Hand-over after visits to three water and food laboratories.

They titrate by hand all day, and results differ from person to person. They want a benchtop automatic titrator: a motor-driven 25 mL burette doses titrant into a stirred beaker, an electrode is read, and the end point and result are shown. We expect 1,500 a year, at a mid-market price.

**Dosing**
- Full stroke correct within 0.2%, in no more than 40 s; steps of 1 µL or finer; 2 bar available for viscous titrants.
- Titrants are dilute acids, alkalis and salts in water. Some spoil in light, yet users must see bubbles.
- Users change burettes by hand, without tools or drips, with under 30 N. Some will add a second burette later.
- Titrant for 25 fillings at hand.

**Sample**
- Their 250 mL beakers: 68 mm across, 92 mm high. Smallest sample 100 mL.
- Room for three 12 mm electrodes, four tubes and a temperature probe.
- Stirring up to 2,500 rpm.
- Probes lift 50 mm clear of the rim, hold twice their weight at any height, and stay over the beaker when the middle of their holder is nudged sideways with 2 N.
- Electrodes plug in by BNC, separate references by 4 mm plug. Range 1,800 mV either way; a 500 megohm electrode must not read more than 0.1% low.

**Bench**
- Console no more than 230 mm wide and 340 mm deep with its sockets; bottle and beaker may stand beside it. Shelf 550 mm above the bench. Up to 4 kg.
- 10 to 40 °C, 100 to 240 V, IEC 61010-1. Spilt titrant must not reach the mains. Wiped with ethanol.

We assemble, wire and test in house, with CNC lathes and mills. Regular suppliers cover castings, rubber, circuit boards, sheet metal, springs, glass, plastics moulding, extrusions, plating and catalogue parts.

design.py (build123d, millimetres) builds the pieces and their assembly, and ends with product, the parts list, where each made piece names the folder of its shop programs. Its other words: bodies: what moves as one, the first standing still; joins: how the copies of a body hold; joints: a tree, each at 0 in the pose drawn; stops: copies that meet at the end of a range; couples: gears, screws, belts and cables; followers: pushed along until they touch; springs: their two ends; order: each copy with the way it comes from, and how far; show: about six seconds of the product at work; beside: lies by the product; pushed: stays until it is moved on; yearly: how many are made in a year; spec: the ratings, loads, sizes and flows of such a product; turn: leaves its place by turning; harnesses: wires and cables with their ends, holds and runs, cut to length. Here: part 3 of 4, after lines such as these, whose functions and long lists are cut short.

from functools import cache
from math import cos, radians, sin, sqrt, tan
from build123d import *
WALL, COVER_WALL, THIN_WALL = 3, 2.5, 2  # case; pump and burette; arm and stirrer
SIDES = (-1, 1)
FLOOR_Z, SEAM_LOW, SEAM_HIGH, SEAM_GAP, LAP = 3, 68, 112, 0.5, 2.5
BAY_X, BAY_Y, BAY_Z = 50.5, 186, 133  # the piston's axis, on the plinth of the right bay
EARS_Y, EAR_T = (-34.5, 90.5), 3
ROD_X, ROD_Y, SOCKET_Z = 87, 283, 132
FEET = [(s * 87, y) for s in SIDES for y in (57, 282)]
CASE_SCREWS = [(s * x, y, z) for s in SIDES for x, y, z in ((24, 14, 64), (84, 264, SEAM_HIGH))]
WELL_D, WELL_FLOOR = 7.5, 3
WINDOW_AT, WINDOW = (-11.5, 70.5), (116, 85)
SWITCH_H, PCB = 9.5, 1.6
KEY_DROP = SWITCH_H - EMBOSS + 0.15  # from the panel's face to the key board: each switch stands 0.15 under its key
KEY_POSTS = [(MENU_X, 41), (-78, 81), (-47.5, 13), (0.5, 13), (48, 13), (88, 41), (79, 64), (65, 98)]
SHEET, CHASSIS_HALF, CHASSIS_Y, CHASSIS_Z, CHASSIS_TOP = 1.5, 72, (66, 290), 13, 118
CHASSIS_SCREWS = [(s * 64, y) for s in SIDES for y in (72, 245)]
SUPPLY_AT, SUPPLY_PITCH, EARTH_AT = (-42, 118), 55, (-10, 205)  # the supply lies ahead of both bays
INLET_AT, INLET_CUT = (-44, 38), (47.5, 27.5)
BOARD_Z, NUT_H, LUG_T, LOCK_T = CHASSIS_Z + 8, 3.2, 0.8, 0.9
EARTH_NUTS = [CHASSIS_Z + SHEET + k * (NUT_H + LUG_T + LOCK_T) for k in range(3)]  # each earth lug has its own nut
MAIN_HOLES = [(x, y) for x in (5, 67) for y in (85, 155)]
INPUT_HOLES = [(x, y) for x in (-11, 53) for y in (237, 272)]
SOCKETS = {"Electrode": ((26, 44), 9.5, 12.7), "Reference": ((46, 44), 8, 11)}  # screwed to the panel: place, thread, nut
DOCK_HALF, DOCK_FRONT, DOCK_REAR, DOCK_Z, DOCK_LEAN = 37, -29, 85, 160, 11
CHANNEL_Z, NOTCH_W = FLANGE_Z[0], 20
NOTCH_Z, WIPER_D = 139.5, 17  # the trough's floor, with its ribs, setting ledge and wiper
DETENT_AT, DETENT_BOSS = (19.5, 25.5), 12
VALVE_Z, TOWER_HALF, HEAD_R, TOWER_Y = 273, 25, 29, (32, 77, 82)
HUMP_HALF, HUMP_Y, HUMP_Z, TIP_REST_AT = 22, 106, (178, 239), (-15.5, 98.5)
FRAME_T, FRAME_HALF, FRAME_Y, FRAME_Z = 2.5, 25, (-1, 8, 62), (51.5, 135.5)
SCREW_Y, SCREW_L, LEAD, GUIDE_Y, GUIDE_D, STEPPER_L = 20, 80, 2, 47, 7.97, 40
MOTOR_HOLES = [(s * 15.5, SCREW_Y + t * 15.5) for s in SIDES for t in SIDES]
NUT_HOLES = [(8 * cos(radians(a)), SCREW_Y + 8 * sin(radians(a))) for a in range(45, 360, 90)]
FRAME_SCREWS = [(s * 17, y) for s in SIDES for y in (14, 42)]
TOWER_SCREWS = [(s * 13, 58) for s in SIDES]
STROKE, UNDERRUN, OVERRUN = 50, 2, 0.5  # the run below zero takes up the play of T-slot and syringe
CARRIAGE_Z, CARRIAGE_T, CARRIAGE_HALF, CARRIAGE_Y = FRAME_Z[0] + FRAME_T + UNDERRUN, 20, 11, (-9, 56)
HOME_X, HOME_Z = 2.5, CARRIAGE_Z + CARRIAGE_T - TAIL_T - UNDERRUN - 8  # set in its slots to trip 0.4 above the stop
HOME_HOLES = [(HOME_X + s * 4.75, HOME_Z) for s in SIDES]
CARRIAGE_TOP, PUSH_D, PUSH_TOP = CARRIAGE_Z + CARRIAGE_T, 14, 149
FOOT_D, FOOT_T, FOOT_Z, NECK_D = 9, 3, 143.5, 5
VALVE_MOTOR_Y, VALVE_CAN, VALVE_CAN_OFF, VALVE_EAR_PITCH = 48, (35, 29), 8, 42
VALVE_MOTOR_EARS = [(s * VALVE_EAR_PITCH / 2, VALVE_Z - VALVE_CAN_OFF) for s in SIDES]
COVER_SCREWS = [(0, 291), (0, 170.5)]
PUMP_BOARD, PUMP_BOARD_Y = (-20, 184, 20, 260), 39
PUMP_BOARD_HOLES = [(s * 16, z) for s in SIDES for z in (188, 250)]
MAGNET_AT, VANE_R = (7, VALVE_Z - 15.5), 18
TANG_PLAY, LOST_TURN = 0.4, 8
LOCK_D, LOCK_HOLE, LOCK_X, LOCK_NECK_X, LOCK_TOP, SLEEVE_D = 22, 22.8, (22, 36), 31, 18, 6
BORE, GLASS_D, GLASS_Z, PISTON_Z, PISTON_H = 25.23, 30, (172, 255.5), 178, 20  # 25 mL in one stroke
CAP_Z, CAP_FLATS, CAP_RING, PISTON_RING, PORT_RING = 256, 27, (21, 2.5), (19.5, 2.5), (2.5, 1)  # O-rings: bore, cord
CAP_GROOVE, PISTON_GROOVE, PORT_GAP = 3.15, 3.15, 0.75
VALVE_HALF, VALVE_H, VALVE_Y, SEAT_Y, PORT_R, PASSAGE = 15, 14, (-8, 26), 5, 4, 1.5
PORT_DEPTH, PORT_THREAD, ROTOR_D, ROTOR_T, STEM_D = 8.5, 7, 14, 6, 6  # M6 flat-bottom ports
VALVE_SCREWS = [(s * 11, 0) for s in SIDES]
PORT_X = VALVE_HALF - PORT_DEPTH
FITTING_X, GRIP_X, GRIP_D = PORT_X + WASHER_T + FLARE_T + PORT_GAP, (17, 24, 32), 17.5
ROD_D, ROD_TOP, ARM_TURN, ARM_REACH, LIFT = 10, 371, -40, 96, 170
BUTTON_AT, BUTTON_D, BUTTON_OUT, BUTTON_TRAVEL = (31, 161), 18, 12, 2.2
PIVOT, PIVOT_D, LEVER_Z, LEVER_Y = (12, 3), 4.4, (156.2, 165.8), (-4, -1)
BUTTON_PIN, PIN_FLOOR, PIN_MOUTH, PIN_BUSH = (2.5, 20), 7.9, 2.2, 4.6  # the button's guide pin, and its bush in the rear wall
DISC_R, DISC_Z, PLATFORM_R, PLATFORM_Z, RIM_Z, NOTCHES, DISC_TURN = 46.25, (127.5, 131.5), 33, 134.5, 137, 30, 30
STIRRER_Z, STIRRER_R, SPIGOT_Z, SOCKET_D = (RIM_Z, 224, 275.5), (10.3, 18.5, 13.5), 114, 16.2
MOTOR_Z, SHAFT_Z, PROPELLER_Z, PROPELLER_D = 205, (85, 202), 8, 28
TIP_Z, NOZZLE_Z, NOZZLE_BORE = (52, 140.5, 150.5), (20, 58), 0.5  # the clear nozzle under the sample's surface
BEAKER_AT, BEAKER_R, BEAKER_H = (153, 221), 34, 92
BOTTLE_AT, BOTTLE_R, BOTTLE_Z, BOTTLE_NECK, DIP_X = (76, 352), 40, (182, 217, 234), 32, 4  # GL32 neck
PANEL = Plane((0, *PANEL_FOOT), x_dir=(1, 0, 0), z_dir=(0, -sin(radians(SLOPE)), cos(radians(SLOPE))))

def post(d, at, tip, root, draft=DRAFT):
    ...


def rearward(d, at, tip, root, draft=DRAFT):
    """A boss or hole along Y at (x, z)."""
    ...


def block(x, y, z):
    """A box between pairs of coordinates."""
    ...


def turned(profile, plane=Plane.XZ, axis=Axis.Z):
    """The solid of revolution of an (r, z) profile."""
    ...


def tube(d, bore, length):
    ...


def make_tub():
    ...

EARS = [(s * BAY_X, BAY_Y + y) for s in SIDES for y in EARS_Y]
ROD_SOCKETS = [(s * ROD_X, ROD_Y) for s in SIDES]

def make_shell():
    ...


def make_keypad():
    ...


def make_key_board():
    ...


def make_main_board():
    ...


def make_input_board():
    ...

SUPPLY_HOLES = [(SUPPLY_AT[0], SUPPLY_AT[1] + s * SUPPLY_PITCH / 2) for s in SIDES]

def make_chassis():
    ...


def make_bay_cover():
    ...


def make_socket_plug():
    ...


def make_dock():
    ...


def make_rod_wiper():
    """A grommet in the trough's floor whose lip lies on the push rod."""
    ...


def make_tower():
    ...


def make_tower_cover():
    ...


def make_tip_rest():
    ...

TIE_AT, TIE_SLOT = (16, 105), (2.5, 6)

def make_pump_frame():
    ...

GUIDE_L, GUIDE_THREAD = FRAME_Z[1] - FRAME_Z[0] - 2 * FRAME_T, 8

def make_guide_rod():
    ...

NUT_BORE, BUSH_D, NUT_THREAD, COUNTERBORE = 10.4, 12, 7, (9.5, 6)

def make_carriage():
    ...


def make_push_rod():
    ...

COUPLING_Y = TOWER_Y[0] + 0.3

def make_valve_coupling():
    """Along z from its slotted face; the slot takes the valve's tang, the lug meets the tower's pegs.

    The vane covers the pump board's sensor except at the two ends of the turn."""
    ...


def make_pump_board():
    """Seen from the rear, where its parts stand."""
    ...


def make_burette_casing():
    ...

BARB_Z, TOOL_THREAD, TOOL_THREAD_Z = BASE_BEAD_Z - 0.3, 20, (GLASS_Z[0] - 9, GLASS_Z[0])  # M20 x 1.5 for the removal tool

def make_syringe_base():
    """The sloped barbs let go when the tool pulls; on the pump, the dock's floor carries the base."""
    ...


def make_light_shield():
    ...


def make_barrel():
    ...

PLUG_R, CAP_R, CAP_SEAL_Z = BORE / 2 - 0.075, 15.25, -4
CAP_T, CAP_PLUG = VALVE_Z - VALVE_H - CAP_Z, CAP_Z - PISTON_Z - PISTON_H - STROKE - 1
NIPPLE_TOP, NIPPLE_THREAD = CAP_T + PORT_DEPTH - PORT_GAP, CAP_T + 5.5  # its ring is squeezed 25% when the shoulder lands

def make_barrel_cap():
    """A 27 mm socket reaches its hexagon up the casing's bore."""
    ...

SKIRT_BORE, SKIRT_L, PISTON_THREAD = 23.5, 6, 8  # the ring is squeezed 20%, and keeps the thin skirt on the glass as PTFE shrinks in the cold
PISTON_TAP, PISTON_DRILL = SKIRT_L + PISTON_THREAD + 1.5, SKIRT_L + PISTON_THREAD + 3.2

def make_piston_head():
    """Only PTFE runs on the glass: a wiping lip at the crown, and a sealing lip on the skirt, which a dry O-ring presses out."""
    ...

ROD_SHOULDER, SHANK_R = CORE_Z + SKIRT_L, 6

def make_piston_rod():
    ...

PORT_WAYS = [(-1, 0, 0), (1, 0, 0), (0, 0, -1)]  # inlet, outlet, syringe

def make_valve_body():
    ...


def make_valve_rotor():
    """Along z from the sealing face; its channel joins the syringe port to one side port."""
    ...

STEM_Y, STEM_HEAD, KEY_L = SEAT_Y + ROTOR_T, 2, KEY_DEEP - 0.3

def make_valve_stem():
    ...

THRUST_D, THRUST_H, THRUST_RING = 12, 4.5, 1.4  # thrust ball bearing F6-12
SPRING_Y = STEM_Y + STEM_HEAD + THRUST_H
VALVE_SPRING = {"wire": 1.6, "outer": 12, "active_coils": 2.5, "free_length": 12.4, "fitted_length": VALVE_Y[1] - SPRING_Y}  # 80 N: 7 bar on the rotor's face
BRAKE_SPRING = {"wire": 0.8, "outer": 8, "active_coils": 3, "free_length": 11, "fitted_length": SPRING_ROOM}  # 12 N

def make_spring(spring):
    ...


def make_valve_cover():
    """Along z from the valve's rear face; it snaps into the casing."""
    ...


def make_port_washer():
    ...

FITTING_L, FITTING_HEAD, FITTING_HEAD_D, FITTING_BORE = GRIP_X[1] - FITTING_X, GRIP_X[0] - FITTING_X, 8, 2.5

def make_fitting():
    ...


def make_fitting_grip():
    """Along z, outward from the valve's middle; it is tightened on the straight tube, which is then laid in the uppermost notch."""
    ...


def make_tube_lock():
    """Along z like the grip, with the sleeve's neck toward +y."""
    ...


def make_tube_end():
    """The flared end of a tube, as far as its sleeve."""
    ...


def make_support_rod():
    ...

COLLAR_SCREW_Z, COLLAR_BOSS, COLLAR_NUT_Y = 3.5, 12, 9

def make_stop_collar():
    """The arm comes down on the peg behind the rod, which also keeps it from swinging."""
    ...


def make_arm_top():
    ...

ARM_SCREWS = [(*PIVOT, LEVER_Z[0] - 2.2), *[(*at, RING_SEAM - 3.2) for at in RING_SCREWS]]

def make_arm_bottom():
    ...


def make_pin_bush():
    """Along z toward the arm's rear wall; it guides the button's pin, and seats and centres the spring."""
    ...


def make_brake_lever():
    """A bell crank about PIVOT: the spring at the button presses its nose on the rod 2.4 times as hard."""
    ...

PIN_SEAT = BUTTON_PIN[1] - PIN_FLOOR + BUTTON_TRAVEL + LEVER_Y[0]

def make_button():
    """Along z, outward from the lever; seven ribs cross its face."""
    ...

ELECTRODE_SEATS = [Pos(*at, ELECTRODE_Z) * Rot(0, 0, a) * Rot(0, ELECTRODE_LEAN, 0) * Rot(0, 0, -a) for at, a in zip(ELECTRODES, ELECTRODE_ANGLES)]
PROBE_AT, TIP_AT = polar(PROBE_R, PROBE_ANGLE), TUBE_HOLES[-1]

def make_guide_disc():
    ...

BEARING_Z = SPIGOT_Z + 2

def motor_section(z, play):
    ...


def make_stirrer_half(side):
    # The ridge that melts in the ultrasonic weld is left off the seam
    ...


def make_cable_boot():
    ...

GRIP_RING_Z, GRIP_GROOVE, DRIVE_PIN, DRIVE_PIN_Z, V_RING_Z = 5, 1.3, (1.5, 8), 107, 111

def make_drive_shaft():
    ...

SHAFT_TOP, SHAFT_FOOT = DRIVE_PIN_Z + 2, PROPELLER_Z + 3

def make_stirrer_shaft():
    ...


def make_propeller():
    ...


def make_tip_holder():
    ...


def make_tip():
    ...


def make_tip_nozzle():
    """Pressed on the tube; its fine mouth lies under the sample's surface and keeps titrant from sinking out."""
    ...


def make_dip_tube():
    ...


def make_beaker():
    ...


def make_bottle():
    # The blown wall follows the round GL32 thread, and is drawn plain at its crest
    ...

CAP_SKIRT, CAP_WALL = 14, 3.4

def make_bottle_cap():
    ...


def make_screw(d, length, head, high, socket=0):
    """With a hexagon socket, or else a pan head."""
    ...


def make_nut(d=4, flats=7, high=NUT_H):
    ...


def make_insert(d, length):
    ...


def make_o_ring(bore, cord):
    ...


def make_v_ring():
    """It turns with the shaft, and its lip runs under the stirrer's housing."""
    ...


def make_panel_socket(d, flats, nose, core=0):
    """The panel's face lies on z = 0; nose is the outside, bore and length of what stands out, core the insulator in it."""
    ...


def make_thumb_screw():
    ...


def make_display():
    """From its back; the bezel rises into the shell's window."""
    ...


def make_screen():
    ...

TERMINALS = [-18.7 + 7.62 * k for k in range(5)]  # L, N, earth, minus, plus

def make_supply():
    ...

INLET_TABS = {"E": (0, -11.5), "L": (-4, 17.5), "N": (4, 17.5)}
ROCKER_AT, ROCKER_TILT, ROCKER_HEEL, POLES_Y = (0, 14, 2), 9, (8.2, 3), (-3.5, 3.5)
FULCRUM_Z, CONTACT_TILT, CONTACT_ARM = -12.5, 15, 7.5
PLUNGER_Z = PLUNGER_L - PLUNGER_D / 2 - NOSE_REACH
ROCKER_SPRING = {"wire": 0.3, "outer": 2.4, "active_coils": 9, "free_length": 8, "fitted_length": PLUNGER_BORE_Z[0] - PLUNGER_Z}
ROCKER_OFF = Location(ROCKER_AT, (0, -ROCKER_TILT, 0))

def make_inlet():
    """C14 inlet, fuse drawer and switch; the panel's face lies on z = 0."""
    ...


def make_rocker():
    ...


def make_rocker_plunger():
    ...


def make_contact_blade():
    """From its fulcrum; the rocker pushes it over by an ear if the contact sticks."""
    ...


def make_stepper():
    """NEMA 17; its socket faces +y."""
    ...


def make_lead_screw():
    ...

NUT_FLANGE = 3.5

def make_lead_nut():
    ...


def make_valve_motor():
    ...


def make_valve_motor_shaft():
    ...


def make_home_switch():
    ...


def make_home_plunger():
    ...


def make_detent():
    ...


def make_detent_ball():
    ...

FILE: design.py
def make_stirrer_motor():
    """From its front face, the shaft pointing down."""
    with BuildPart() as motor:
        add(motor_section(0, 0))
        extrude(amount=30.8, dir=(0, 0, 1))
        add(post(8, (0, 0), -2, 32.5, 0))
        add([block((s * 7.8, s * 8.2), (-1.2, 1.2), (30, 34.3)) for s in SIDES])
        add(post(2.34, (0, 0), -2, 3, 0), mode=Mode.SUBTRACT)
    return motor.part


def make_electrode_cap():
    with BuildPart() as cap:
        add(turned([(0, 0), (7.6, 0), (7.6, 11), (7.8, 11.3), (8, 53, 1), (4.5, 53), (4.5, 57), (0, 57)]))
        add(rearward(5.5, (0, 6), -11, -6))  # filling port
        add(rearward(2.5, (0, 6), -11, -8, 0), mode=Mode.SUBTRACT)
    return cap.part


def make_electrode_glass():
    return turned([(0, -118), (4.75, -118, 4.6), (4.75, -109), (6, -106), (6, 0), (0, 0)])


def make_electrode_boot():
    return turned([(0, 57), (4.3, 57), (3.2, 66), (0, 66)])


def make_probe_handle():
    return turned([(0, -14), (2.65, -14), (2.65, 0), (4.2, 0), (6.5, 28, 60), (6.5, 63, 1.5), (4.6, 63), (4.6, 69), (2.8, 69), (2.2, 76), (0, 76)])


def make_probe_sheath():
    return turned([(0, -112), (1.5, -112, 1.4), (1.5, -14), (0, -14)])


# ---------------------------------------------------------------- places

DOWN = Rot(180, 0, 0)
TO_REAR = Rot(-90, 0, 0)  # z points to +y, y points down
TO_FRONT = Rot(90, 0, 0)  # z points to -y, y points up
UPRIGHT_TO_REAR = Rot(90, 180, 0)  # z points to +y, y points up
PUMP = Pos(BAY_X, BAY_Y)
VALVE = PUMP * Pos(0, 0, VALVE_Z)
PORTS = [VALVE * Rot(90, s * 90, 0) for s in SIDES]  # inlet, outlet: z outward, y up
ROD = Pos(ROD_X, ROD_Y)
ARM = ROD * Rot(0, 0, ARM_TURN)
DISC = Pos((ARM * Pos(ARM_REACH, 0)).position)
ON_PANEL = PANEL.location
BOTTLE = Pos(*BOTTLE_AT)
SUPPLY = Pos(*SUPPLY_AT, CHASSIS_Z + SHEET) * Rot(0, 0, 90)
INLET = Pos(INLET_AT[0], CHASSIS_Y[1], INLET_AT[1]) * UPRIGHT_TO_REAR * Rot(0, 0, 90)
ROCKER_BORES = [INLET * ROCKER_OFF * Pos(0, y) for y in POLES_Y]
FULCRUMS = [INLET * Pos(*ROCKER_AT) * Pos(0, y, FULCRUM_Z) for y in POLES_Y]
BNC, BANANA = [Pos(x, CHASSIS_Y[1], z) * UPRIGHT_TO_REAR for (x, z), _, _ in SOCKETS.values()]
HOME = PUMP * Pos(HOME_X, FRAME_Y[2], HOME_Z) * UPRIGHT_TO_REAR
HOME_SCREWS = [PUMP * Pos(x, FRAME_Y[2], z) * TO_REAR for x, z in HOME_HOLES]
STEPPER_PLACE = PUMP * Pos(0, SCREW_Y, FRAME_Z[0]) * Rot(0, 0, -90)
VALVE_MOTOR = VALVE * Pos(0, VALVE_MOTOR_Y - 0.8) * TO_FRONT
DISPLAY_PLACE = ON_PANEL * Pos(*WINDOW_AT, -KEY_DROP)
COLLAR = ROD * Pos(0, 0, SOCKET_Z)
ELECTRODE = DISC * ELECTRODE_SEATS[1]
BUTTON = ARM * Pos(BUTTON_AT[0], LEVER_Y[0], BUTTON_AT[1]) * TO_FRONT
PROBE = DISC * Pos(*PROBE_AT, RIM_Z)

if __name__ == "__main__":
    socket_screw, insert = make_screw(4, 8, 7, 4, 3), make_insert(4, 6)
    port_ring = make_o_ring(*PORT_RING)
    tapping_screw, small_screw = make_screw(3.5, 9.5, 6.6, 2.9), make_screw(2.2, 6.5, 4.2, 1.8)
    assembly = Compound(children=[
        Location() * make_tub(),  # Tub-1
        *[Pos(*at, FLOOR_Z) * turned([(0, -3), (5.05, -3), (6, 0), (0, 0)]) for at in FEET],  # Foot
        Location() * make_shell(),  # Shell-1
        *[Pos(x, y, z - WELL_FLOOR) * DOWN * make_screw(3.5, 13, 6.6, 2.9) for x, y, z in CASE_SCREWS],  # Case screw
        ON_PANEL * make_keypad(),  # Keypad-1
        DISPLAY_PLACE * make_display(),  # Display-1
        DISPLAY_PLACE * make_screen(),  # Display screen-1
        ON_PANEL * Pos(0, 0, -KEY_DROP - PCB) * make_key_board(),  # Key board-1
        *[ON_PANEL * Pos(*at, -KEY_DROP - PCB) * DOWN * small_screw for at in KEY_POSTS],  # Key board screw
        *[Pos(*at, BAY_Z) * insert for at in EARS],  # Deck insert
        *[Pos(*at, BAY_Z + EAR_T) * socket_screw for at in EARS],  # Ear screw
        *[Pos(*at, SOCKET_Z) * make_insert(8, 12) for at in ROD_SOCKETS],  # Rod insert
        Pos(*ROD_SOCKETS[0], SOCKET_Z) * make_socket_plug(),  # Socket plug-1
        Pos(-BAY_X, BAY_Y) * make_bay_cover(),  # Bay cover-1
        Location() * make_chassis(),  # Chassis-1
        *[Pos(*at, CHASSIS_Z + SHEET) * tapping_screw for at in CHASSIS_SCREWS],  # Chassis screw
        *[Pos(*at, CHASSIS_Z) * tube(4.2, 3, 8) for at in MAIN_HOLES + INPUT_HOLES],  # Standoff
        *[Pos(*at, BOARD_Z + PCB) * make_screw(3, 6, 5.6, 2.4) for at in MAIN_HOLES + INPUT_HOLES],  # Board screw
        Pos(0, 0, BOARD_Z) * make_main_board(),  # Main board-1
        Pos(0, 0, BOARD_Z) * make_input_board(),  # Input board-1
        SUPPLY * make_supply(),  # Power supply-1
        *[Pos(*at, CHASSIS_Z - 0.5) * tube(7, 3.2, 0.5) for at in SUPPLY_HOLES],  # Supply washer
        *[Pos(*at, CHASSIS_Z - 0.5) * DOWN * make_screw(3, 4, 5.6, 2.4) for at in SUPPLY_HOLES],  # Supply screw
        INLET * make_inlet(),  # Mains inlet-1
        INLET * make_rocker(),  # Mains rocker-1
        *[bore * Pos(0, 0, PLUNGER_Z) * make_spring(ROCKER_SPRING) for bore in ROCKER_BORES],  # Rocker spring
        *[bore * Pos(0, 0, PLUNGER_Z) * make_rocker_plunger() for bore in ROCKER_BORES],  # Rocker plunger
        *[fulcrum * Rot(0, CONTACT_TILT, 0) * make_contact_blade() for fulcrum in FULCRUMS],  # Contact blade
        BNC * make_panel_socket(*SOCKETS["Electrode"][1:], (9.6, 8.3, 14), 4.7),  # Electrode socket-1
        BNC * Pos(0, 0, -SHEET) * DOWN * make_nut(*SOCKETS["Electrode"][1:], 2.4),  # Electrode nut-1
        BANANA * make_panel_socket(*SOCKETS["Reference"][1:], (9, 4, 7)),  # Reference socket-1
        BANANA * Pos(0, 0, -SHEET) * DOWN * make_nut(*SOCKETS["Reference"][1:], 2.4),  # Reference nut-1
        Pos(*EARTH_AT, CHASSIS_Z) * post(4, (0, 0), 0, 16, 0),  # Earth stud-1
        *[Pos(*EARTH_AT, z) * make_nut() for z in EARTH_NUTS],  # Earth nut
        *[Pos(*EARTH_AT, z - LOCK_T) * tube(7.6, 4.1, LOCK_T) for z in EARTH_NUTS[1:]],  # Earth washer
        PUMP * make_dock(),  # Dock-1
        PUMP * Pos(0, 0, NOTCH_Z) * make_rod_wiper(),  # Rod wiper-1
        *[PUMP * Pos(*at, FRAME_Z[1]) * DOWN * insert for at in FRAME_SCREWS],  # Frame insert
        *[PUMP * Pos(*at, FRAME_Z[1] - FRAME_T) * DOWN * socket_screw for at in FRAME_SCREWS],  # Frame screw
        *[PUMP * Pos(*at, DOCK_Z) * insert for at in TOWER_SCREWS],  # Tower insert
        *[PUMP * Pos(*at, DOCK_Z + COVER_WALL + 0.22) * socket_screw for at in TOWER_SCREWS],  # Tower screw
        PUMP * Pos(*DETENT_AT, CHANNEL_Z) * make_detent(),  # Detent-1

        PUMP * Pos(*DETENT_AT, CHANNEL_Z) * make_detent_ball(),  # Detent ball-1
        PUMP * make_tower(),  # Tower-1
        PUMP * make_tower_cover(),  # Tower cover-1
        *[PUMP * Pos(x, VALVE_MOTOR_Y + 2, z) * TO_REAR * tapping_screw for x, z in COVER_SCREWS],  # Cover screw
        PUMP * Pos(*TIP_REST_AT, HUMP_Z[1] + 0.25) * make_tip_rest(),  # Tip rest-1
        PUMP * make_pump_frame(),  # Pump frame-1
        STEPPER_PLACE * make_stepper(),  # Stepper motor-1
        PUMP * Pos(0, SCREW_Y, FRAME_Z[0]) * make_lead_screw(),  # Lead screw-1
        *[PUMP * Pos(*at, FRAME_Z[0] + FRAME_T) * make_screw(3, 6, 5.5, 3, 2.5) for at in MOTOR_HOLES],  # Motor screw
        PUMP * Pos(0, GUIDE_Y, FRAME_Z[0] + FRAME_T) * make_guide_rod(),  # Guide rod-1
        *[PUMP * Pos(0, GUIDE_Y, z) * way * socket_screw for z, way in zip(FRAME_Z, (DOWN, Location()))],  # Guide screw
        PUMP * Pos(0, 0, CARRIAGE_Z) * make_carriage(),  # Carriage-1
        PUMP * Pos(0, GUIDE_Y, CARRIAGE_Z + 2) * tube(BUSH_D, 8, 16),  # Guide bush-1
        PUMP * Pos(0, SCREW_Y, CARRIAGE_TOP) * make_lead_nut(),  # Lead nut-1
        *[PUMP * Pos(*at, CARRIAGE_TOP + NUT_FLANGE) * make_screw(3, 8, 5.5, 3, 2.5) for at in NUT_HOLES],  # Nut screw
        PUMP * Pos(0, 0, CARRIAGE_TOP) * make_push_rod(),  # Push rod-1
        PUMP * Pos(0, 0, CARRIAGE_Z + COUNTERBORE[1]) * DOWN * make_screw(5, 16, 8.5, 5, 4),  # Push rod screw-1
        HOME * make_home_switch(),  # Home switch-1
        HOME * make_home_plunger(),  # Home plunger-1
        *[place * Pos(0, 0, 6.4) * tube(5, 2.2, 0.3) for place in HOME_SCREWS],  # Switch washer
        *[place * Pos(0, 0, 6.7) * make_screw(2, 12, 4, 1.6) for place in HOME_SCREWS],  # Switch screw
        *[place * Pos(0, 0, -FRAME_T - 1.6) * make_nut(2, 4, 1.6) for place in HOME_SCREWS],  # Switch nut
        VALVE_MOTOR * make_valve_motor(),  # Valve motor-1
        VALVE_MOTOR * make_valve_motor_shaft(),  # Valve motor shaft-1
        *[PUMP * Pos(x, VALVE_MOTOR_Y, z) * TO_REAR * tapping_screw for x, z in VALVE_MOTOR_EARS],  # Valve motor screw
        VALVE * Pos(0, COUPLING_Y) * TO_REAR * make_valve_coupling(),  # Valve coupling-1
        PUMP * Pos(0, PUMP_BOARD_Y) * UPRIGHT_TO_REAR * make_pump_board(),  # Pump board-1
        *[PUMP * Pos(x, PUMP_BOARD_Y + PCB, z) * TO_REAR * small_screw for x, z in PUMP_BOARD_HOLES],  # Pump board screw
        PUMP * make_burette_casing(),  # Burette casing-1
        PUMP * make_syringe_base(),  # Syringe base-1
        PUMP * Pos(0, 0, GLASS_Z[0]) * make_light_shield(),  # Light shield-1
        PUMP * Pos(0, 0, GLASS_Z[0]) * make_barrel(),  # Barrel-1
        PUMP * Pos(0, 0, CAP_Z) * make_barrel_cap(),  # Barrel cap-1
        PUMP * Pos(0, 0, CAP_Z + CAP_SEAL_Z) * make_o_ring(*CAP_RING),  # Cap seal-1
        PUMP * Pos(0, 0, CAP_Z + NIPPLE_TOP + PORT_GAP / 2) * port_ring,  # Nipple seal-1
        PUMP * Pos(0, 0, PISTON_Z + SKIRT_L / 2) * make_o_ring(*PISTON_RING),  # Piston seal-1
        PUMP * Pos(0, 0, PISTON_Z) * make_piston_head(),  # Piston head-1
        PUMP * Pos(0, 0, FOOT_Z) * make_piston_rod(),  # Piston rod-1
        VALVE * make_valve_body(),  # Valve body-1
        VALVE * Pos(0, SEAT_Y) * TO_REAR * make_valve_rotor(),  # Valve rotor-1
        VALVE * Pos(0, STEM_Y) * TO_REAR * make_valve_stem(),  # Valve stem-1
        VALVE * Pos(0, STEM_Y + STEM_HEAD) * TO_REAR * tube(THRUST_D - 0.2, STEM_D - 0.01, THRUST_H - THRUST_RING),  # Thrust bearing-1
        VALVE * Pos(0, SPRING_Y - THRUST_RING) * TO_REAR * tube(THRUST_D, STEM_D + 0.2, THRUST_RING),  # Thrust washer-1
        VALVE * Pos(0, SPRING_Y) * TO_REAR * make_spring(VALVE_SPRING),  # Valve spring-1
        VALVE * Pos(0, VALVE_Y[1]) * TO_REAR * make_valve_cover(),  # Valve cover-1
        *[VALVE * Pos(x, VALVE_Y[1] + 2.2, z) * TO_REAR * make_screw(3, 10, 5.6, 2.4) for x, z in VALVE_SCREWS],  # Valve screw
        PUMP * Pos(MAGNET_AT[0], VALVE_Y[1], MAGNET_AT[1]) * TO_REAR * post(6, (0, 0), 0, 3, 0),  # Size magnet-1
        *[port * Pos(0, 0, PORT_X) * make_port_washer() for port in PORTS],  # Port washer
        *[port * make_tube_end() for port in PORTS],  # Tube end
        *[port * Pos(0, 0, FITTING_X - PORT_GAP / 2) * port_ring for port in PORTS],  # Flare ring
        *[port * Pos(0, 0, FITTING_X) * make_fitting() for port in PORTS],  # Fitting
        *[port * make_fitting_grip() for port in PORTS],  # Fitting grip
        *[port * make_tube_lock() for port in PORTS],  # Tube lock
        ROD * Pos(0, 0, SOCKET_Z) * make_support_rod(),  # Support rod-1
        COLLAR * make_stop_collar(),  # Stop collar-1
        COLLAR * Pos(0, COLLAR_NUT_Y, COLLAR_SCREW_Z) * TO_FRONT * Rot(0, 0, 30) * make_nut(3, 5.5, 2.4),  # Collar nut-1
        COLLAR * Pos(0, ROD_D / 2 + 10, COLLAR_SCREW_Z) * TO_REAR * make_thumb_screw(),  # Thumb screw-1
        ARM * make_arm_top(),  # Arm top-1
        ARM * make_arm_bottom(),  # Arm bottom-1
        *[ARM * Pos(*at) * DOWN * make_screw(2.2, 9.5, 4.2, 1.8) for at in ARM_SCREWS],  # Arm screw
        ARM * Pos(0, 0, BUTTON_AT[1]) * make_brake_lever(),  # Brake lever-1
        ARM * Pos(BUTTON_AT[0], LEVER_Y[1], BUTTON_AT[1]) * TO_REAR * make_spring(BRAKE_SPRING),  # Brake spring-1
        ARM * Pos(BUTTON_AT[0], 0, BUTTON_AT[1]) * TO_REAR * make_pin_bush(),  # Pin bush-1
        BUTTON * make_button(),  # Button-1
        BUTTON * Pos(0, 0, PIN_SEAT) * DOWN * post(BUTTON_PIN[0], (0, 0), 0, BUTTON_PIN[1], 0),  # Button pin-1
        DISC * make_guide_disc(),  # Guide disc-1
        DISC * make_stirrer_half(-1),  # Stirrer front-1
        DISC * make_stirrer_half(1),  # Stirrer back-1
        DISC * Pos(0, 0, STIRRER_Z[2]) * make_cable_boot(),  # Cable boot-1
        DISC * Pos(0, 0, MOTOR_Z) * make_stirrer_motor(),  # Stirrer motor-1
        DISC * Pos(0, 0, MOTOR_Z) * post(2.3, (0, 0), -10, 2.9, 0),  # Stirrer motor shaft-1
        DISC * Pos(0, 0, BEARING_Z) * tube(8, 4, 8),  # Stirrer bush-1
        DISC * Pos(0, 0, SHAFT_Z[0]) * make_drive_shaft(),  # Drive shaft-1
        DISC * Pos(0, 0, V_RING_Z) * make_v_ring(),  # Shaft seal-1
        DISC * Pos(0, DRIVE_PIN[1] / 2, DRIVE_PIN_Z) * TO_FRONT * post(DRIVE_PIN[0] + 0.08, (0, 0), 0, DRIVE_PIN[1], 0),  # Drive pin-1
        DISC * Pos(0, 0, SHAFT_Z[0] + GRIP_RING_Z) * port_ring,  # Grip ring-1
        DISC * Pos(0, 0, SHAFT_FOOT) * make_stirrer_shaft(),  # Stirrer shaft-1
        DISC * Pos(0, 0, PROPELLER_Z) * make_propeller(),  # Propeller-1
        DISC * Pos(*TIP_AT) * make_tip_holder(),  # Tip holder-1
        DISC * Pos(*TIP_AT, TIP_Z[0]) * make_tip(),  # Tip-1
        DISC * Pos(*TIP_AT, NOZZLE_Z[0]) * make_tip_nozzle(),  # Tip nozzle-1
        ELECTRODE * make_electrode_cap(),  # Electrode cap-1
        ELECTRODE * make_electrode_glass(),  # Electrode glass-1
        ELECTRODE * make_electrode_boot(),  # Electrode boot-1
        PROBE * make_probe_handle(),  # Probe handle-1
        PROBE * make_probe_sheath(),  # Probe sheath-1
        Pos(*BEAKER_AT) * make_beaker(),  # Beaker-1
        BOTTLE * make_bottle(),  # Bottle-1
        BOTTLE * Pos(0, 0, BOTTLE_Z[2]) * make_bottle_cap(),  # Bottle cap-1
        BOTTLE * Pos(DIP_X, 0, 10) * make_dip_tube(),  # Dip tube-1
    ])

UP, BELOW, REAR, FRONT, RIGHT, LEFT = [0, 0, 1], [0, 0, -1], [0, 1, 0], [0, -1, 0], [1, 0, 0], [-1, 0, 0]
CASE, WHITE, BLACK, STEEL = "PC-ABS V0", "white plastic", "black plastic", "stainless steel"


def at(place, *local):
    return [round(v, 2) for v in (place * Pos(*local)).position]


def way(place, *local):
    return [round(v, 4) for v in (place * Pos(*local)).position - place.position]


def copies(name, count):
    return [f"{name}-{k + 1}" for k in range(count)]


def made(name, material, finish, **more):
    return {name: {"folder": name.lower().replace(" ", "_"), "material": material, "finish": finish, **more}}


def bought(names, what, **more):
    return {name: {"bought": what, **more} for name in names.split(", ")}


def thread(male, d, pitch, start, end):
    return {"male": male, "d": d, "pitch": pitch, "from": list(start), "to": list(end)}


def put(names, source=None, travel=40, **more):
    return {"put": names if isinstance(names, list) else [names], **({"from": source, "travel": travel} if source else {}), **more}


def group(name, *steps):
    return {"group": name, "steps": list(steps)}


def joined(how, one, others):
    return [[other, one, how] for other in others]


def joint(name, kind, on, moves, place, axis, span=None, **more):
    return {"name": name, "type": kind, "on": on, "moves": moves, "at": place, "axis": axis, **({"range": span} if span else {}), **more}


OVER_PANEL, UNDER_PANEL, ARM_FRONT = way(ON_PANEL, 0, 0, 1), way(ON_PANEL, 0, 0, -1), way(ARM, 0, -1, 0)
ELECTRODE_UNIT, ELECTRODE_WAY = ["Electrode cap-1", "Electrode glass-1", "Electrode boot-1"], way(ELECTRODE, 0, 0, 1)
PORT_THREADS = [thread(False, 6, 1, Vector(w) * face, Vector(w) * (face - PORT_THREAD)) for w, face in zip(PORT_WAYS, (VALVE_HALF, VALVE_HALF, VALVE_H))]
NECK_THREAD = BOTTLE_Z[2] - CAP_SKIRT + 1, BOTTLE_Z[2] - 1
PATCH = " with locking patch"
STEPPER = "lead screw stepper motor NEMA 17 x 40, 1.8 deg, 1.7 A, Tr8 x 2, 200 N, screw ordered 80 long"
VALVE_UNIT = "geared stepper 35BYJ412, 12 V, 1:42.5, can 35 mm, shaft 5 mm, 3.2 W, 150 N mm"
THRUST_UNIT = "thrust ball bearing F6-12, 6 x 12 x 4.5, stainless"
INLET_UNIT = ("IEC appliance inlet with switch and fuse, C14, 10 A, snap-in, 1.5 mm, linked, with fuse 5 x 20 T 1 A; "
              f"rocker 3 N, on springs of 0.85 N/mm, free length {ROCKER_SPRING['free_length']}")
POLES = (1, 2)
SWITCH_PARTS = [f"{name}-{k}" for name in ("Rocker spring", "Rocker plunger", "Contact blade") for k in POLES]
PLUNGER = "ball plunger M6 x 15, socket, stainless, 7 to 14 N" + PATCH
SWITCH = "microswitch with pin plunger, 19.8 x 10.2 x 6.4, 5 A, solder lugs"
BURETTE_TRAVEL, BRAKE_SWING, ARM_SWING = 56, 8.2, [-8, 60]
VALVE_STOPS, ELECTRODE_LIFT, PROPELLER_PULL = [-3, 93], 120, SHAFT_TOP - SHAFT_Z[0]
TRAVEL, VALVE_TURN = [-UNDERRUN, STROKE + OVERRUN], [-LOST_TURN, 90 + LOST_TURN]
PINS = {"supply": "VIN GND", "keys": "COL1 COL2 COL3 COL4 COL5 COL6 ROW1 ROW2 ROW3 ROW4 ROW5", "display": "+5V GND BACKLIGHT LCD_RESET DC CS SCK MOSI",
        "inputs": "+12V MOTOR SDA SCL GND", "pump": "+12V GND TX RX", "stepper": "A2 A1 B1 B2", "valve": "+12V PHASE4 PHASE3 PHASE2 PHASE1", "home": "HOME GND"}

PIECES = {
    **made("Tub", CASE, WHITE), **made("Shell", CASE, WHITE), **made("Bay cover", CASE, WHITE),
    **made("Socket plug", CASE, WHITE, threads=[thread(True, 8, 1.25, (0, 0, -8), (0, 0, -1))]),
    **made("Keypad", "PET", WHITE, flexible=True),
    **made("Chassis", "galvanised steel DX51D", "zinc steel"), **made("Pump frame", "galvanised steel S320GD", "zinc steel"),
    **{k: v for name in ("Main board", "Input board", "Key board", "Pump board") for k, v in made(name, "FR4", "green").items()},
    **made("Dock", CASE, WHITE, threads=[thread(False, 6, 1, (*DETENT_AT, CHANNEL_Z - DETENT_BOSS), (*DETENT_AT, CHANNEL_Z))]), **made("Tower", CASE, WHITE), **made("Tower cover", CASE, WHITE),
    **made("Tip rest", "TPE", "dark grey plastic"), **made("Rod wiper", "TPE", BLACK),
    **made("Push rod", "aluminium 6061-T6", "black"),
    **made("Carriage", "aluminium 6061-T6", "aluminium"), **made("Valve coupling", "acetal (POM)", WHITE),
    **made("Burette casing", "PP", WHITE), **made("Valve cover", "PP-GF30", WHITE),
    **made("Syringe base", "PP", WHITE, threads=[thread(False, TOOL_THREAD, 1.5, *[(0, 0, z) for z in TOOL_THREAD_Z])]),
    **made("Light shield", "PC", "#14181c plastic"), **made("Barrel", "borosilicate glass 3.3", "clear"),
    **made("Barrel cap", "PCTFE", WHITE, threads=[thread(True, 6, 1, (0, 0, CAP_T + 1.5), (0, 0, NIPPLE_THREAD))]),
    **made("Piston head", "PTFE", WHITE, threads=[thread(False, 6, 1, (0, 0, SKIRT_L), (0, 0, PISTON_TAP))]),
    **made("Piston rod", "aluminium 6061-T6", "black", threads=[thread(True, 6, 1, (0, 0, ROD_SHOULDER + 2), (0, 0, ROD_SHOULDER + PISTON_THREAD))]),
    **made("Valve body", "PCTFE", WHITE, threads=PORT_THREADS), **made("Valve rotor", "PTFE", WHITE),
    **made("Valve stem", "stainless steel 316", STEEL),
    **made("Valve spring", "stainless steel 304", STEEL), **made("Brake spring", "stainless steel 304", STEEL),
    **made("Port washer", "PTFE", WHITE), **made("Tube end", "FEP", "clear", set=True),
    **made("Fitting", "stainless steel 316", STEEL, threads=[thread(True, 6, 1, (0, 0, 1.5), (0, 0, FITTING_HEAD - 1.5))]),
    **made("Fitting grip", "PP", BLACK), **made("Tube lock", "PP", BLACK),
    **made("Support rod", "stainless steel 316", STEEL), **made("Stop collar", "PA6-GF30", WHITE),
    **made("Arm top", CASE, WHITE), **made("Arm bottom", CASE, WHITE), **made("Button", CASE, WHITE),
    **made("Brake lever", "PA6-GF30", WHITE), **made("Pin bush", "acetal (POM)", WHITE), **made("Guide disc", "PP", WHITE),
    **made("Stirrer front", CASE, WHITE), **made("Stirrer back", CASE, WHITE), **made("Cable boot", "TPE", WHITE),
    **made("Drive shaft", "stainless steel 316", STEEL), **made("Stirrer shaft", "PP", WHITE), **made("Propeller", "PP", WHITE),
    **made("Tip holder", "PP", WHITE), **made("Tip", "FEP", "clear"), **made("Tip nozzle", "PP medical", "clear"), **made("Dip tube", "FEP", "clear"),
    **bought("Beaker", "beaker 250 mL, low form", finish="clear", material="glass", grams=80, prop=True),
    **made("Bottle", "HDPE", BLACK, threads=[thread(True, BOTTLE_NECK, 4, *[(0, 0, z) for z in NECK_THREAD])]),
    **made("Bottle cap", "PP", BLACK, threads=[thread(False, BOTTLE_NECK, 4, (0, 0, -CAP_SKIRT), (0, 0, -1))]),
    **bought("Foot", "FOOT 12x3", finish="grey rubber"),
    **bought("Case screw", "TAPPING 3.5x13"), **bought("Chassis screw, Cover screw, Valve motor screw", "TAPPING 3.5x9.5"),
    **bought("Key board screw, Pump board screw", "TAPPING 2.2x6.5"), **bought("Arm screw", "TAPPING 2.2x9.5"),
    **bought("Ear screw", "ISO4762 M4x8 A2", finish=STEEL, material="stainless steel A2"),
    **bought("Tower screw", "ISO4762 M4x8"), **bought("Frame screw, Guide screw", "ISO4762 M4x8" + PATCH),
    **bought("Motor screw", "ISO4762 M3x6" + PATCH), **bought("Nut screw", "ISO4762 M3x8" + PATCH), **bought("Push rod screw", "ISO4762 M5x16" + PATCH),
    **bought("Board screw", "ISO7045 M3x6"), **bought("Supply screw", "ISO7045 M3x4"), **bought("Supply washer", "ISO7089 M3"),
    **bought("Switch screw", "ISO7045 M2x12" + PATCH), **bought("Switch washer", "ISO7089 M2"), **bought("Switch nut", "ISO4032 M2"),
    **bought("Valve screw", "ISO7045 M3x10 A2", finish=STEEL, material="stainless steel A2"),
    **bought("Deck insert, Frame insert, Tower insert", "INSERT M4x6"), **bought("Rod insert", "INSERT M8x12"), **bought("Collar nut", "ISO4032 M3", finish=STEEL, material="stainless steel A2"),
    **bought("Standoff", "STANDOFF M3x8"), **bought("Earth stud", "STUD M4x16"), **bought("Earth nut", "ISO4032 M4"),
    **bought("Earth washer", "spring lock washer M4, DIN 127 B, 4.1 x 7.6 x 0.9", finish="zinc steel", material="zinc steel", grams=0.2),
    **bought("Size magnet", "MAGNET 6x3"), **bought("Thrust bearing, Thrust washer", THRUST_UNIT, finish=STEEL, material="stainless steel", grams=1),
    **bought("Cap seal", "ORING 21x2.5 FFKM", finish="black rubber", material="rubber FFKM"),
    **bought("Nipple seal", "ORING 2.5x1 FFKM", finish="black rubber", material="rubber FFKM"),
    **bought("Piston seal", "ORING 19.5x2.5 EPDM", finish="black rubber", material="rubber EPDM"),
    **bought("Flare ring, Grip ring", "ORING 2.5x1 EPDM", finish="black rubber", material="rubber EPDM"),
    **bought("Shaft seal", "V-ring seal VA-4, FKM", finish="black rubber", material="rubber FKM", grams=0.1),
    **bought("Drive pin", "grooved pin ISO 8740, 1.5 x 8, 1.6 over its ridges", finish=STEEL, material="stainless steel A4", grams=0.1),
    **bought("Button pin", "ISO2338 2.5x20 A2", finish=STEEL, material="stainless steel A2"),
    **bought("Electrode socket", "insulated BNC panel socket, 3/8-32, PTFE dielectric", finish="chrome", material="brass", grams=6, threads=[thread(True, 9.5, 0.794, (0, 0, 0), (0, 0, -9))]),
    **bought("Electrode nut", "panel nut 3/8-32", finish="chrome", material="brass", grams=1, threads=[thread(False, 9.5, 0.794, (0, 0, 0), (0, 0, 2.4))]),
    **bought("Reference socket", "insulated 4 mm panel socket, M8 x 0.75", finish=BLACK, material="PA6", grams=3, threads=[thread(True, 8, 0.75, (0, 0, 0), (0, 0, -9))]),
    **bought("Reference nut", "panel nut M8 x 0.75", finish="chrome", material="brass", grams=1, threads=[thread(False, 8, 0.75, (0, 0, 0), (0, 0, 2.4))]),
    **bought("Display", "5.7 inch colour TFT display module 320 x 240, SPI, 5 V 1.5 W", finish=BLACK, material="ABS", grams=140),
    **bought("Display screen", "5.7 inch colour TFT display module 320 x 240, SPI, 5 V 1.5 W", finish="#eeeaf8 plastic", material="glass", grams=30),
    **bought("Power supply", "enclosed power supply 12 V 25 W, 2.1 A, 78 x 51 x 28", finish="aluminium", material="aluminium", grams=170,
             threads=[thread(False, 3, 0.5, (s * SUPPLY_PITCH / 2, 0, 0), (s * SUPPLY_PITCH / 2, 0, 3)) for s in SIDES]),
    **bought("Mains inlet", INLET_UNIT, finish=BLACK, material="PA6", grams=22),
    **bought("Mains rocker", INLET_UNIT, finish=BLACK, material="PA6", grams=1),
    **bought("Rocker spring", INLET_UNIT, finish=STEEL, material="stainless steel", grams=0.04),
    **bought("Rocker plunger", INLET_UNIT, finish=WHITE, material="PA6", grams=0.04),
    **bought("Contact blade", INLET_UNIT, finish="silver", material="brass", grams=0.3),
    **bought("Stepper motor", STEPPER, finish="blackened steel", material="steel", grams=275,
             threads=[thread(False, 3, 0.5, (x, y - SCREW_Y, 0), (x, y - SCREW_Y, -4.5)) for x, y in MOTOR_HOLES]),
    **bought("Lead screw", STEPPER, finish=STEEL, material="stainless steel", grams=29, threads=[thread(True, 8, LEAD, (0, 0, 2), (0, 0, SCREW_L))]),
    **bought("Lead nut", "flanged lead screw nut Tr8 x 2", finish="brass", material="brass", grams=13, threads=[thread(False, 8, LEAD, (0, 0, -10), (0, 0, 5))]),
    **bought("Guide rod", f"hardened and ground shaft 8 f7 x {GUIDE_L:g}, both ends tapped M4", finish=STEEL, material="steel", grams=29,
             threads=[thread(False, 4, 0.7, (0, 0, end), (0, 0, abs(end - GUIDE_THREAD))) for end in (0, GUIDE_L)]),
    **bought("Guide bush", "sintered bronze bush 8 x 12 x 16", finish="bronze", material="sintered bronze", grams=7),
    **bought("Stirrer bush", "sintered bronze bush 4 x 8 x 8", finish="bronze", material="sintered bronze", grams=2),
    **bought("Valve motor", VALVE_UNIT, finish="zinc steel", material="steel", grams=95),
    **bought("Valve motor shaft", VALVE_UNIT, finish="brass", material="brass", grams=2),
    **bought("Home switch", SWITCH, finish=BLACK, material="PA6", grams=1.6),
    **bought("Home plunger", SWITCH, finish="red plastic", material="PA6", grams=0.1),
    **bought("Detent", PLUNGER, finish=STEEL, material="stainless steel", grams=2, threads=[thread(True, 6, 1, (0, 0, -15), (0, 0, 0))]),
    **bought("Detent ball", PLUNGER, finish=STEEL, material="stainless steel", grams=0.2),
    **bought("Thumb screw", "knurled thumb screw M3 x 10, with collar, head 12 x 7.5", finish=STEEL, material="stainless steel", grams=4, threads=[thread(True, 3, 0.5, (0, 0, 0), (0, 0, -10))]),
    **bought("Stirrer motor", "brushed DC motor 24 x 31, 12 V 2 W, 3500 rpm", finish="zinc steel", material="steel", grams=40),
    **bought("Stirrer motor shaft", "brushed DC motor 24 x 31, 12 V 2 W, 3500 rpm", finish=STEEL, material="steel", grams=0.4),
    **bought("Electrode cap", "combination pH electrode 12 x 120 with BNC lead", finish="#4d8a32 plastic", material="PEI", grams=12),
    **bought("Electrode glass", "combination pH electrode 12 x 120 with BNC lead", finish="clear", material="glass", grams=20),
    **bought("Electrode boot", "combination pH electrode 12 x 120 with BNC lead", finish="black rubber", material="PVC", grams=1),
    **bought("Probe handle", "NTC temperature probe 3 x 100 with jack lead", finish=WHITE, material="PP", grams=9),
    **bought("Probe sheath", "NTC temperature probe 3 x 100 with jack lead", finish=STEEL, material="stainless steel 316", grams=4),
}

ORDER = [
    put("Tub-1"), put(copies("Foot", 4), BELOW, 10),
    group("chassis", put("Chassis-1"), put([*copies("Standoff", 8), "Earth stud-1"], BELOW, 20),
          put("Power supply-1", UP), put(copies("Supply washer", 2), BELOW, 5), put(copies("Supply screw", 2), BELOW, 10),
          put(["Mains inlet-1", "Mains rocker-1", *SWITCH_PARTS], REAR),
          *[put(f"Earth {name}", UP, 20) for name in ("nut-1", "washer-1", "nut-2", "washer-2", "nut-3")],
          put("Input board-1", path=[[0, -12, 0], [0, 0, 110]]), put("Main board-1", UP), put(copies("Board screw", 8), UP, 15),
          put(["Electrode socket-1", "Reference socket-1"], REAR, 20), put(["Electrode nut-1", "Reference nut-1"], FRONT, 18)),
    put("@chassis", UP, 120), put(copies("Chassis screw", 4), UP, 15),
    group("carriage", put("Carriage-1"), put("Guide bush-1", UP, 25), put("Lead nut-1", UP, 20), put(copies("Nut screw", 4), UP, 15),
          put("Push rod-1", UP, 15), put("Push rod screw-1", BELOW, 25), put("Guide rod-1", UP, 85)),
    group("drive", put("Pump frame-1"), put(["Home switch-1", "Home plunger-1"], REAR, 15), put(copies("Switch washer", 2), REAR, 5),
          put(copies("Switch screw", 2), REAR, 15), put(copies("Switch nut", 2), FRONT, 10),
          put("@carriage", FRONT, 80), put("Guide screw-1", BELOW, 15), put("Guide screw-2", UP, 15),
          # The lead screw is turned through its nut on the way in
          put(["Stepper motor-1", "Lead screw-1"], BELOW, 85), put(copies("Motor screw", 4), path=[[0, 0, 8], [0, -45, 0]])),
    group("tower", put("Tower-1"), put("Valve coupling-1", REAR, 50), put("Pump board-1", REAR, 45), put(copies("Pump board screw", 4), REAR, 45),
          put(["Valve motor-1", "Valve motor shaft-1"], REAR, 45), put(copies("Valve motor screw", 2), REAR)),
    group("tower cover", put("Tower cover-1"), put("Tip rest-1", UP, 80)),
    group("valve cover", put("Valve cover-1"), put("Size magnet-1", FRONT, 10)),
    group("valve", put("Valve body-1"), put("Valve rotor-1", REAR, 25), put("Valve stem-1", REAR, 20), put(["Thrust bearing-1", "Thrust washer-1"], REAR, 25),
          put("Valve spring-1", REAR, 25), put("@valve cover", REAR, 15), put(copies("Valve screw", 2), REAR, 15)),
    group("piston", put("Piston rod-1"), put("Piston seal-1", UP, 15), put("Piston head-1", UP, 20)),
    group("barrel cap", put("Barrel cap-1"), put("Cap seal-1", BELOW, 10), put("Nipple seal-1", UP, 5)),
    *[group(f"tube {k}", put(f"Fitting-{k}"), put(f"Fitting grip-{k}", side, 15), put(f"Flare ring-{k}", other, 5), put(f"Tube end-{k}", side, 30))
      for k, side, other in ((1, LEFT, RIGHT), (2, RIGHT, LEFT))],
    group("burette", put("Burette casing-1"), put("@valve", REAR, 45), put("@barrel cap", BELOW, 125), put("Barrel-1", BELOW, 110),
          put("Light shield-1", BELOW, 115), put("@piston", BELOW, 55), put("Syringe base-1", BELOW, 40),
          *[put(name, side, 30) for k, side in ((1, LEFT), (2, RIGHT)) for name in (f"Port washer-{k}", f"@tube {k}", f"Tube lock-{k}")]),
    group("pump", put("Dock-1"), put(copies("Frame insert", 4), BELOW, 10), put([*copies("Tower insert", 2), "Rod wiper-1"], UP, 25),
          put("@drive", BELOW, 30), put(copies("Frame screw", 4), path=[[0, 0, -10], [0, -50, 0]]),
          put("@tower", UP, 10), put(copies("Tower screw", 2), path=[[0, 0, 10], [0, 30, 0]]),
          put("@tower cover", REAR, 40), put(copies("Cover screw", 2), REAR, 60),
          put("@burette", FRONT, BURETTE_TRAVEL), put(["Detent-1", "Detent ball-1"], BELOW, 25)),
    group("top", put("Shell-1"), put(copies("Deck insert", 4) + copies("Rod insert", 2), UP, 15),
          put(["Display-1", "Display screen-1"], UNDER_PANEL, 60), put("Key board-1", UNDER_PANEL, 60), put(copies("Key board screw", len(KEY_POSTS)), UNDER_PANEL, 15),
          put("Keypad-1", OVER_PANEL, 10), put("@pump", UP, 125), put("Bay cover-1", UP, 20), put(copies("Ear screw", 4), UP, 15)),
    put("@top", UP, 120), put(copies("Case screw", 4), BELOW, 120),
    put("Socket plug-1", UP, 15), put("Support rod-1", UP, 15),
    group("collar", put("Stop collar-1"), put("Collar nut-1", BELOW, 10), put("Thumb screw-1", REAR, 15)),
    put("@collar", UP, 250),
    group("button", put("Button-1"), put("Button pin-1", way(ARM, 0, 1, 0), 15)),
    group("arm", put("Arm top-1"), put("Pin bush-1", ARM_FRONT, 20), put("Brake spring-1", ARM_FRONT, 20), put("Brake lever-1", BELOW, 25), put("@button", ARM_FRONT, 20),
          put("Arm bottom-1", BELOW, 30), put(copies("Arm screw", 5), BELOW, 20)),
    group("rotor", put("Drive shaft-1"), put("Drive pin-1", FRONT, 10), put("Grip ring-1", BELOW, 10), put("Shaft seal-1", UP, 95),
          put("Stirrer bush-1", UP, 90), put(["Stirrer motor-1", "Stirrer motor shaft-1"], UP, 15)),
    group("stirrer", put("Stirrer back-1"), put("@rotor", FRONT, 30), put("Cable boot-1", FRONT, 20), put("Stirrer front-1", FRONT, 25)),
    group("propeller", put("Stirrer shaft-1"), put("Propeller-1", BELOW, 15)),
    group("tip", put("Tip holder-1"), put("Tip-1", BELOW, 35), put("Tip nozzle-1", BELOW, 10)),
    group("head", put("@arm"), put("Guide disc-1", UP, 45), put("@tip", UP, 120), put("@stirrer", UP, 60), put("@propeller", BELOW, 30),
          put(ELECTRODE_UNIT, ELECTRODE_WAY, 125), put(["Probe handle-1", "Probe sheath-1"], UP, 120)),
    put("Beaker-1", RIGHT, 100), put("@head", UP, 240),
    put("Bottle-1", UP, 10), group("cap", put("Bottle cap-1"), put("Dip tube-1", BELOW, 20)), put("@cap", UP, 230),
]

COLOURS = "red black yellow green blue white orange violet grey brown pink".split()


def end(copy, by, place, out, **more):
    return {"on": copy, "by": by, "at": place, "out": out, **more}


def socket(copy, ref, **more):
    return {"board": copy + "-1", "ref": ref, **more}

def wires(pins, first, second, size="AWG26", amps=0.1):
    return [[net, f"{first}.{k}", f"{second}.{k}", f"{size} {COLOURS[k - 1]}", amps] for k, net in enumerate(PINS[pins].split(), 1)]


def tied(*run):
    return {"via": list(run), "cover": "ties"}


def link(name, after, first, second, run, pins, **more):
    return {"name": name, "after": after, "ends": {"a": first, "b": second}, "runs": [tied("a", *run, "b") if run[0] > 200 else ["a", *run, "b"]], "wires": wires(pins, "a", "b", **more)}


def lead(name, first, second, run, **cable):
    return {"name": name, "ends": {"a": first, "b": second}, "runs": [["a", *run, "b"]], "cables": [{"from": "a", "to": "b", **cable}]}


def terminal(k):
    return end("Power supply-1", "fork", at(SUPPLY, 32, TERMINALS[k], 17.5), REAR, row=UP)


# Each tube is one uncut length: Tube end, Tip and Dip tube are its ends, drawn where they are held. Only the sleeve stops at lock, holder and cap
HOSE = {"kind": "FEP tube 2.4 x 1.4 in a light blue PU sleeve, hose", "d": SLEEVE_D, "finish": "#1a9fdc plastic"}
TIE = {"tie": "Pump frame-1", "at": at(PUMP, TIE_AT[0], FRAME_Y[2] + 2.8, TIE_AT[1]), "along": BELOW}
HARNESSES = [
    {"name": "Mains", "after": "Earth nut-1",
     "ends": {**{pole: end("Mains inlet-1", "spade 4.8", at(INLET, *tab, -25), FRONT) for pole, tab in INLET_TABS.items()},
              "l": terminal(0), "n": terminal(1), "e": terminal(2),
              "stud": end("Earth stud-1", "ring M4", [*EARTH_AT, EARTH_NUTS[0] + NUT_H], [-0.5, 0.87, 0], row=UP),
              "bond": end("Earth stud-1", "ring M4", [*EARTH_AT, EARTH_NUTS[1] + NUT_H], FRONT, row=UP, after="Earth nut-2")},
     "runs": [["L", 105, [-18, 210, 38], "l"], ["N", 105, [-20, 210, 44], "n"], ["E", 75, "stud"], ["bond", 55, "e"]],
     "wires": [["L", "L.1", "l.1", "0.75 mm2 brown", 0.4], ["N", "N.1", "n.1", "0.75 mm2 blue", 0.4],
               ["PE", "E.1", "stud.1", "0.75 mm2 green-yellow"], ["PE", "bond.1", "e.1", "0.75 mm2 green-yellow"]]},
    {"name": "Supply", "after": "Board screw-8",
     "ends": {"minus": terminal(3), "plus": terminal(4), "main": socket("Main board", "J1")}, "holds": {"pair": {"at": [-42, 158, 56], "along": [0.5, -0.87, 0]}},
     "runs": [["minus", 32, "pair"], ["plus", 34, "pair"], ["pair", 85, [-12, 138, 62], "main"]],
     "wires": [["VIN", "plus.1", "main.1", "AWG22 red", 1.5], ["GND", "minus.1", "main.2", "AWG22 black", 1.5]]},
    link("Inputs", "Board screw-8", socket("Main board", "J4"), socket("Input board", "J4"), [110, [14, 195, 48]], "inputs", amps=0.2),
    {"name": "Signal", "after": "Reference nut-1",
     "ends": {"glass": end("Electrode socket-1", "solder", at(BNC, 0, 0, -14), FRONT), "shell": end("Electrode socket-1", "solder", at(BNC, -3.5, 0, -9), FRONT),
              "half": end("Reference socket-1", "solder", at(BANANA, 0, 0, -14), FRONT),
              "in": socket("Input board", "J1"), "return": socket("Input board", "J5"), "second": socket("Input board", "J6")},
     "runs": [["glass", 30, "in"], ["shell", 32, "return"], ["half", 32, "second"]],
     "wires": [["GLASS", "glass.1", "in.1", "AWG26 PTFE white"], ["REFERENCE", "shell.1", "return.1", "AWG26 PTFE black"], ["REFERENCE", "half.1", "second.1", "AWG26 PTFE black"]]},
    link("Keys", "Chassis screw-4", socket("Main board", "J2"), socket("Key board", "J1"), [250, [10, 150, 55], [-5, 160, 85]], "keys", size="AWG28"),
    link("Display", "Chassis screw-4", socket("Main board", "J3"), end("Display-1", "JST PH 8", at(DISPLAY_PLACE, 0, 0, -6), UNDER_PANEL, row=RIGHT),
         [250, [60, 70, 55], [0, 62, 50], [-55, 80, 62]], "display", amps=0.3),
    link("Valve motor", "Valve motor screw-2", socket("Pump board", "J3"), end("Valve motor-1", "lead", at(VALVE_MOTOR, 0, -VALVE_CAN_OFF - VALVE_CAN[0] / 2 - 3, -20), BELOW, pitch=1.2, row=RIGHT), [40], "valve", amps=0.3),
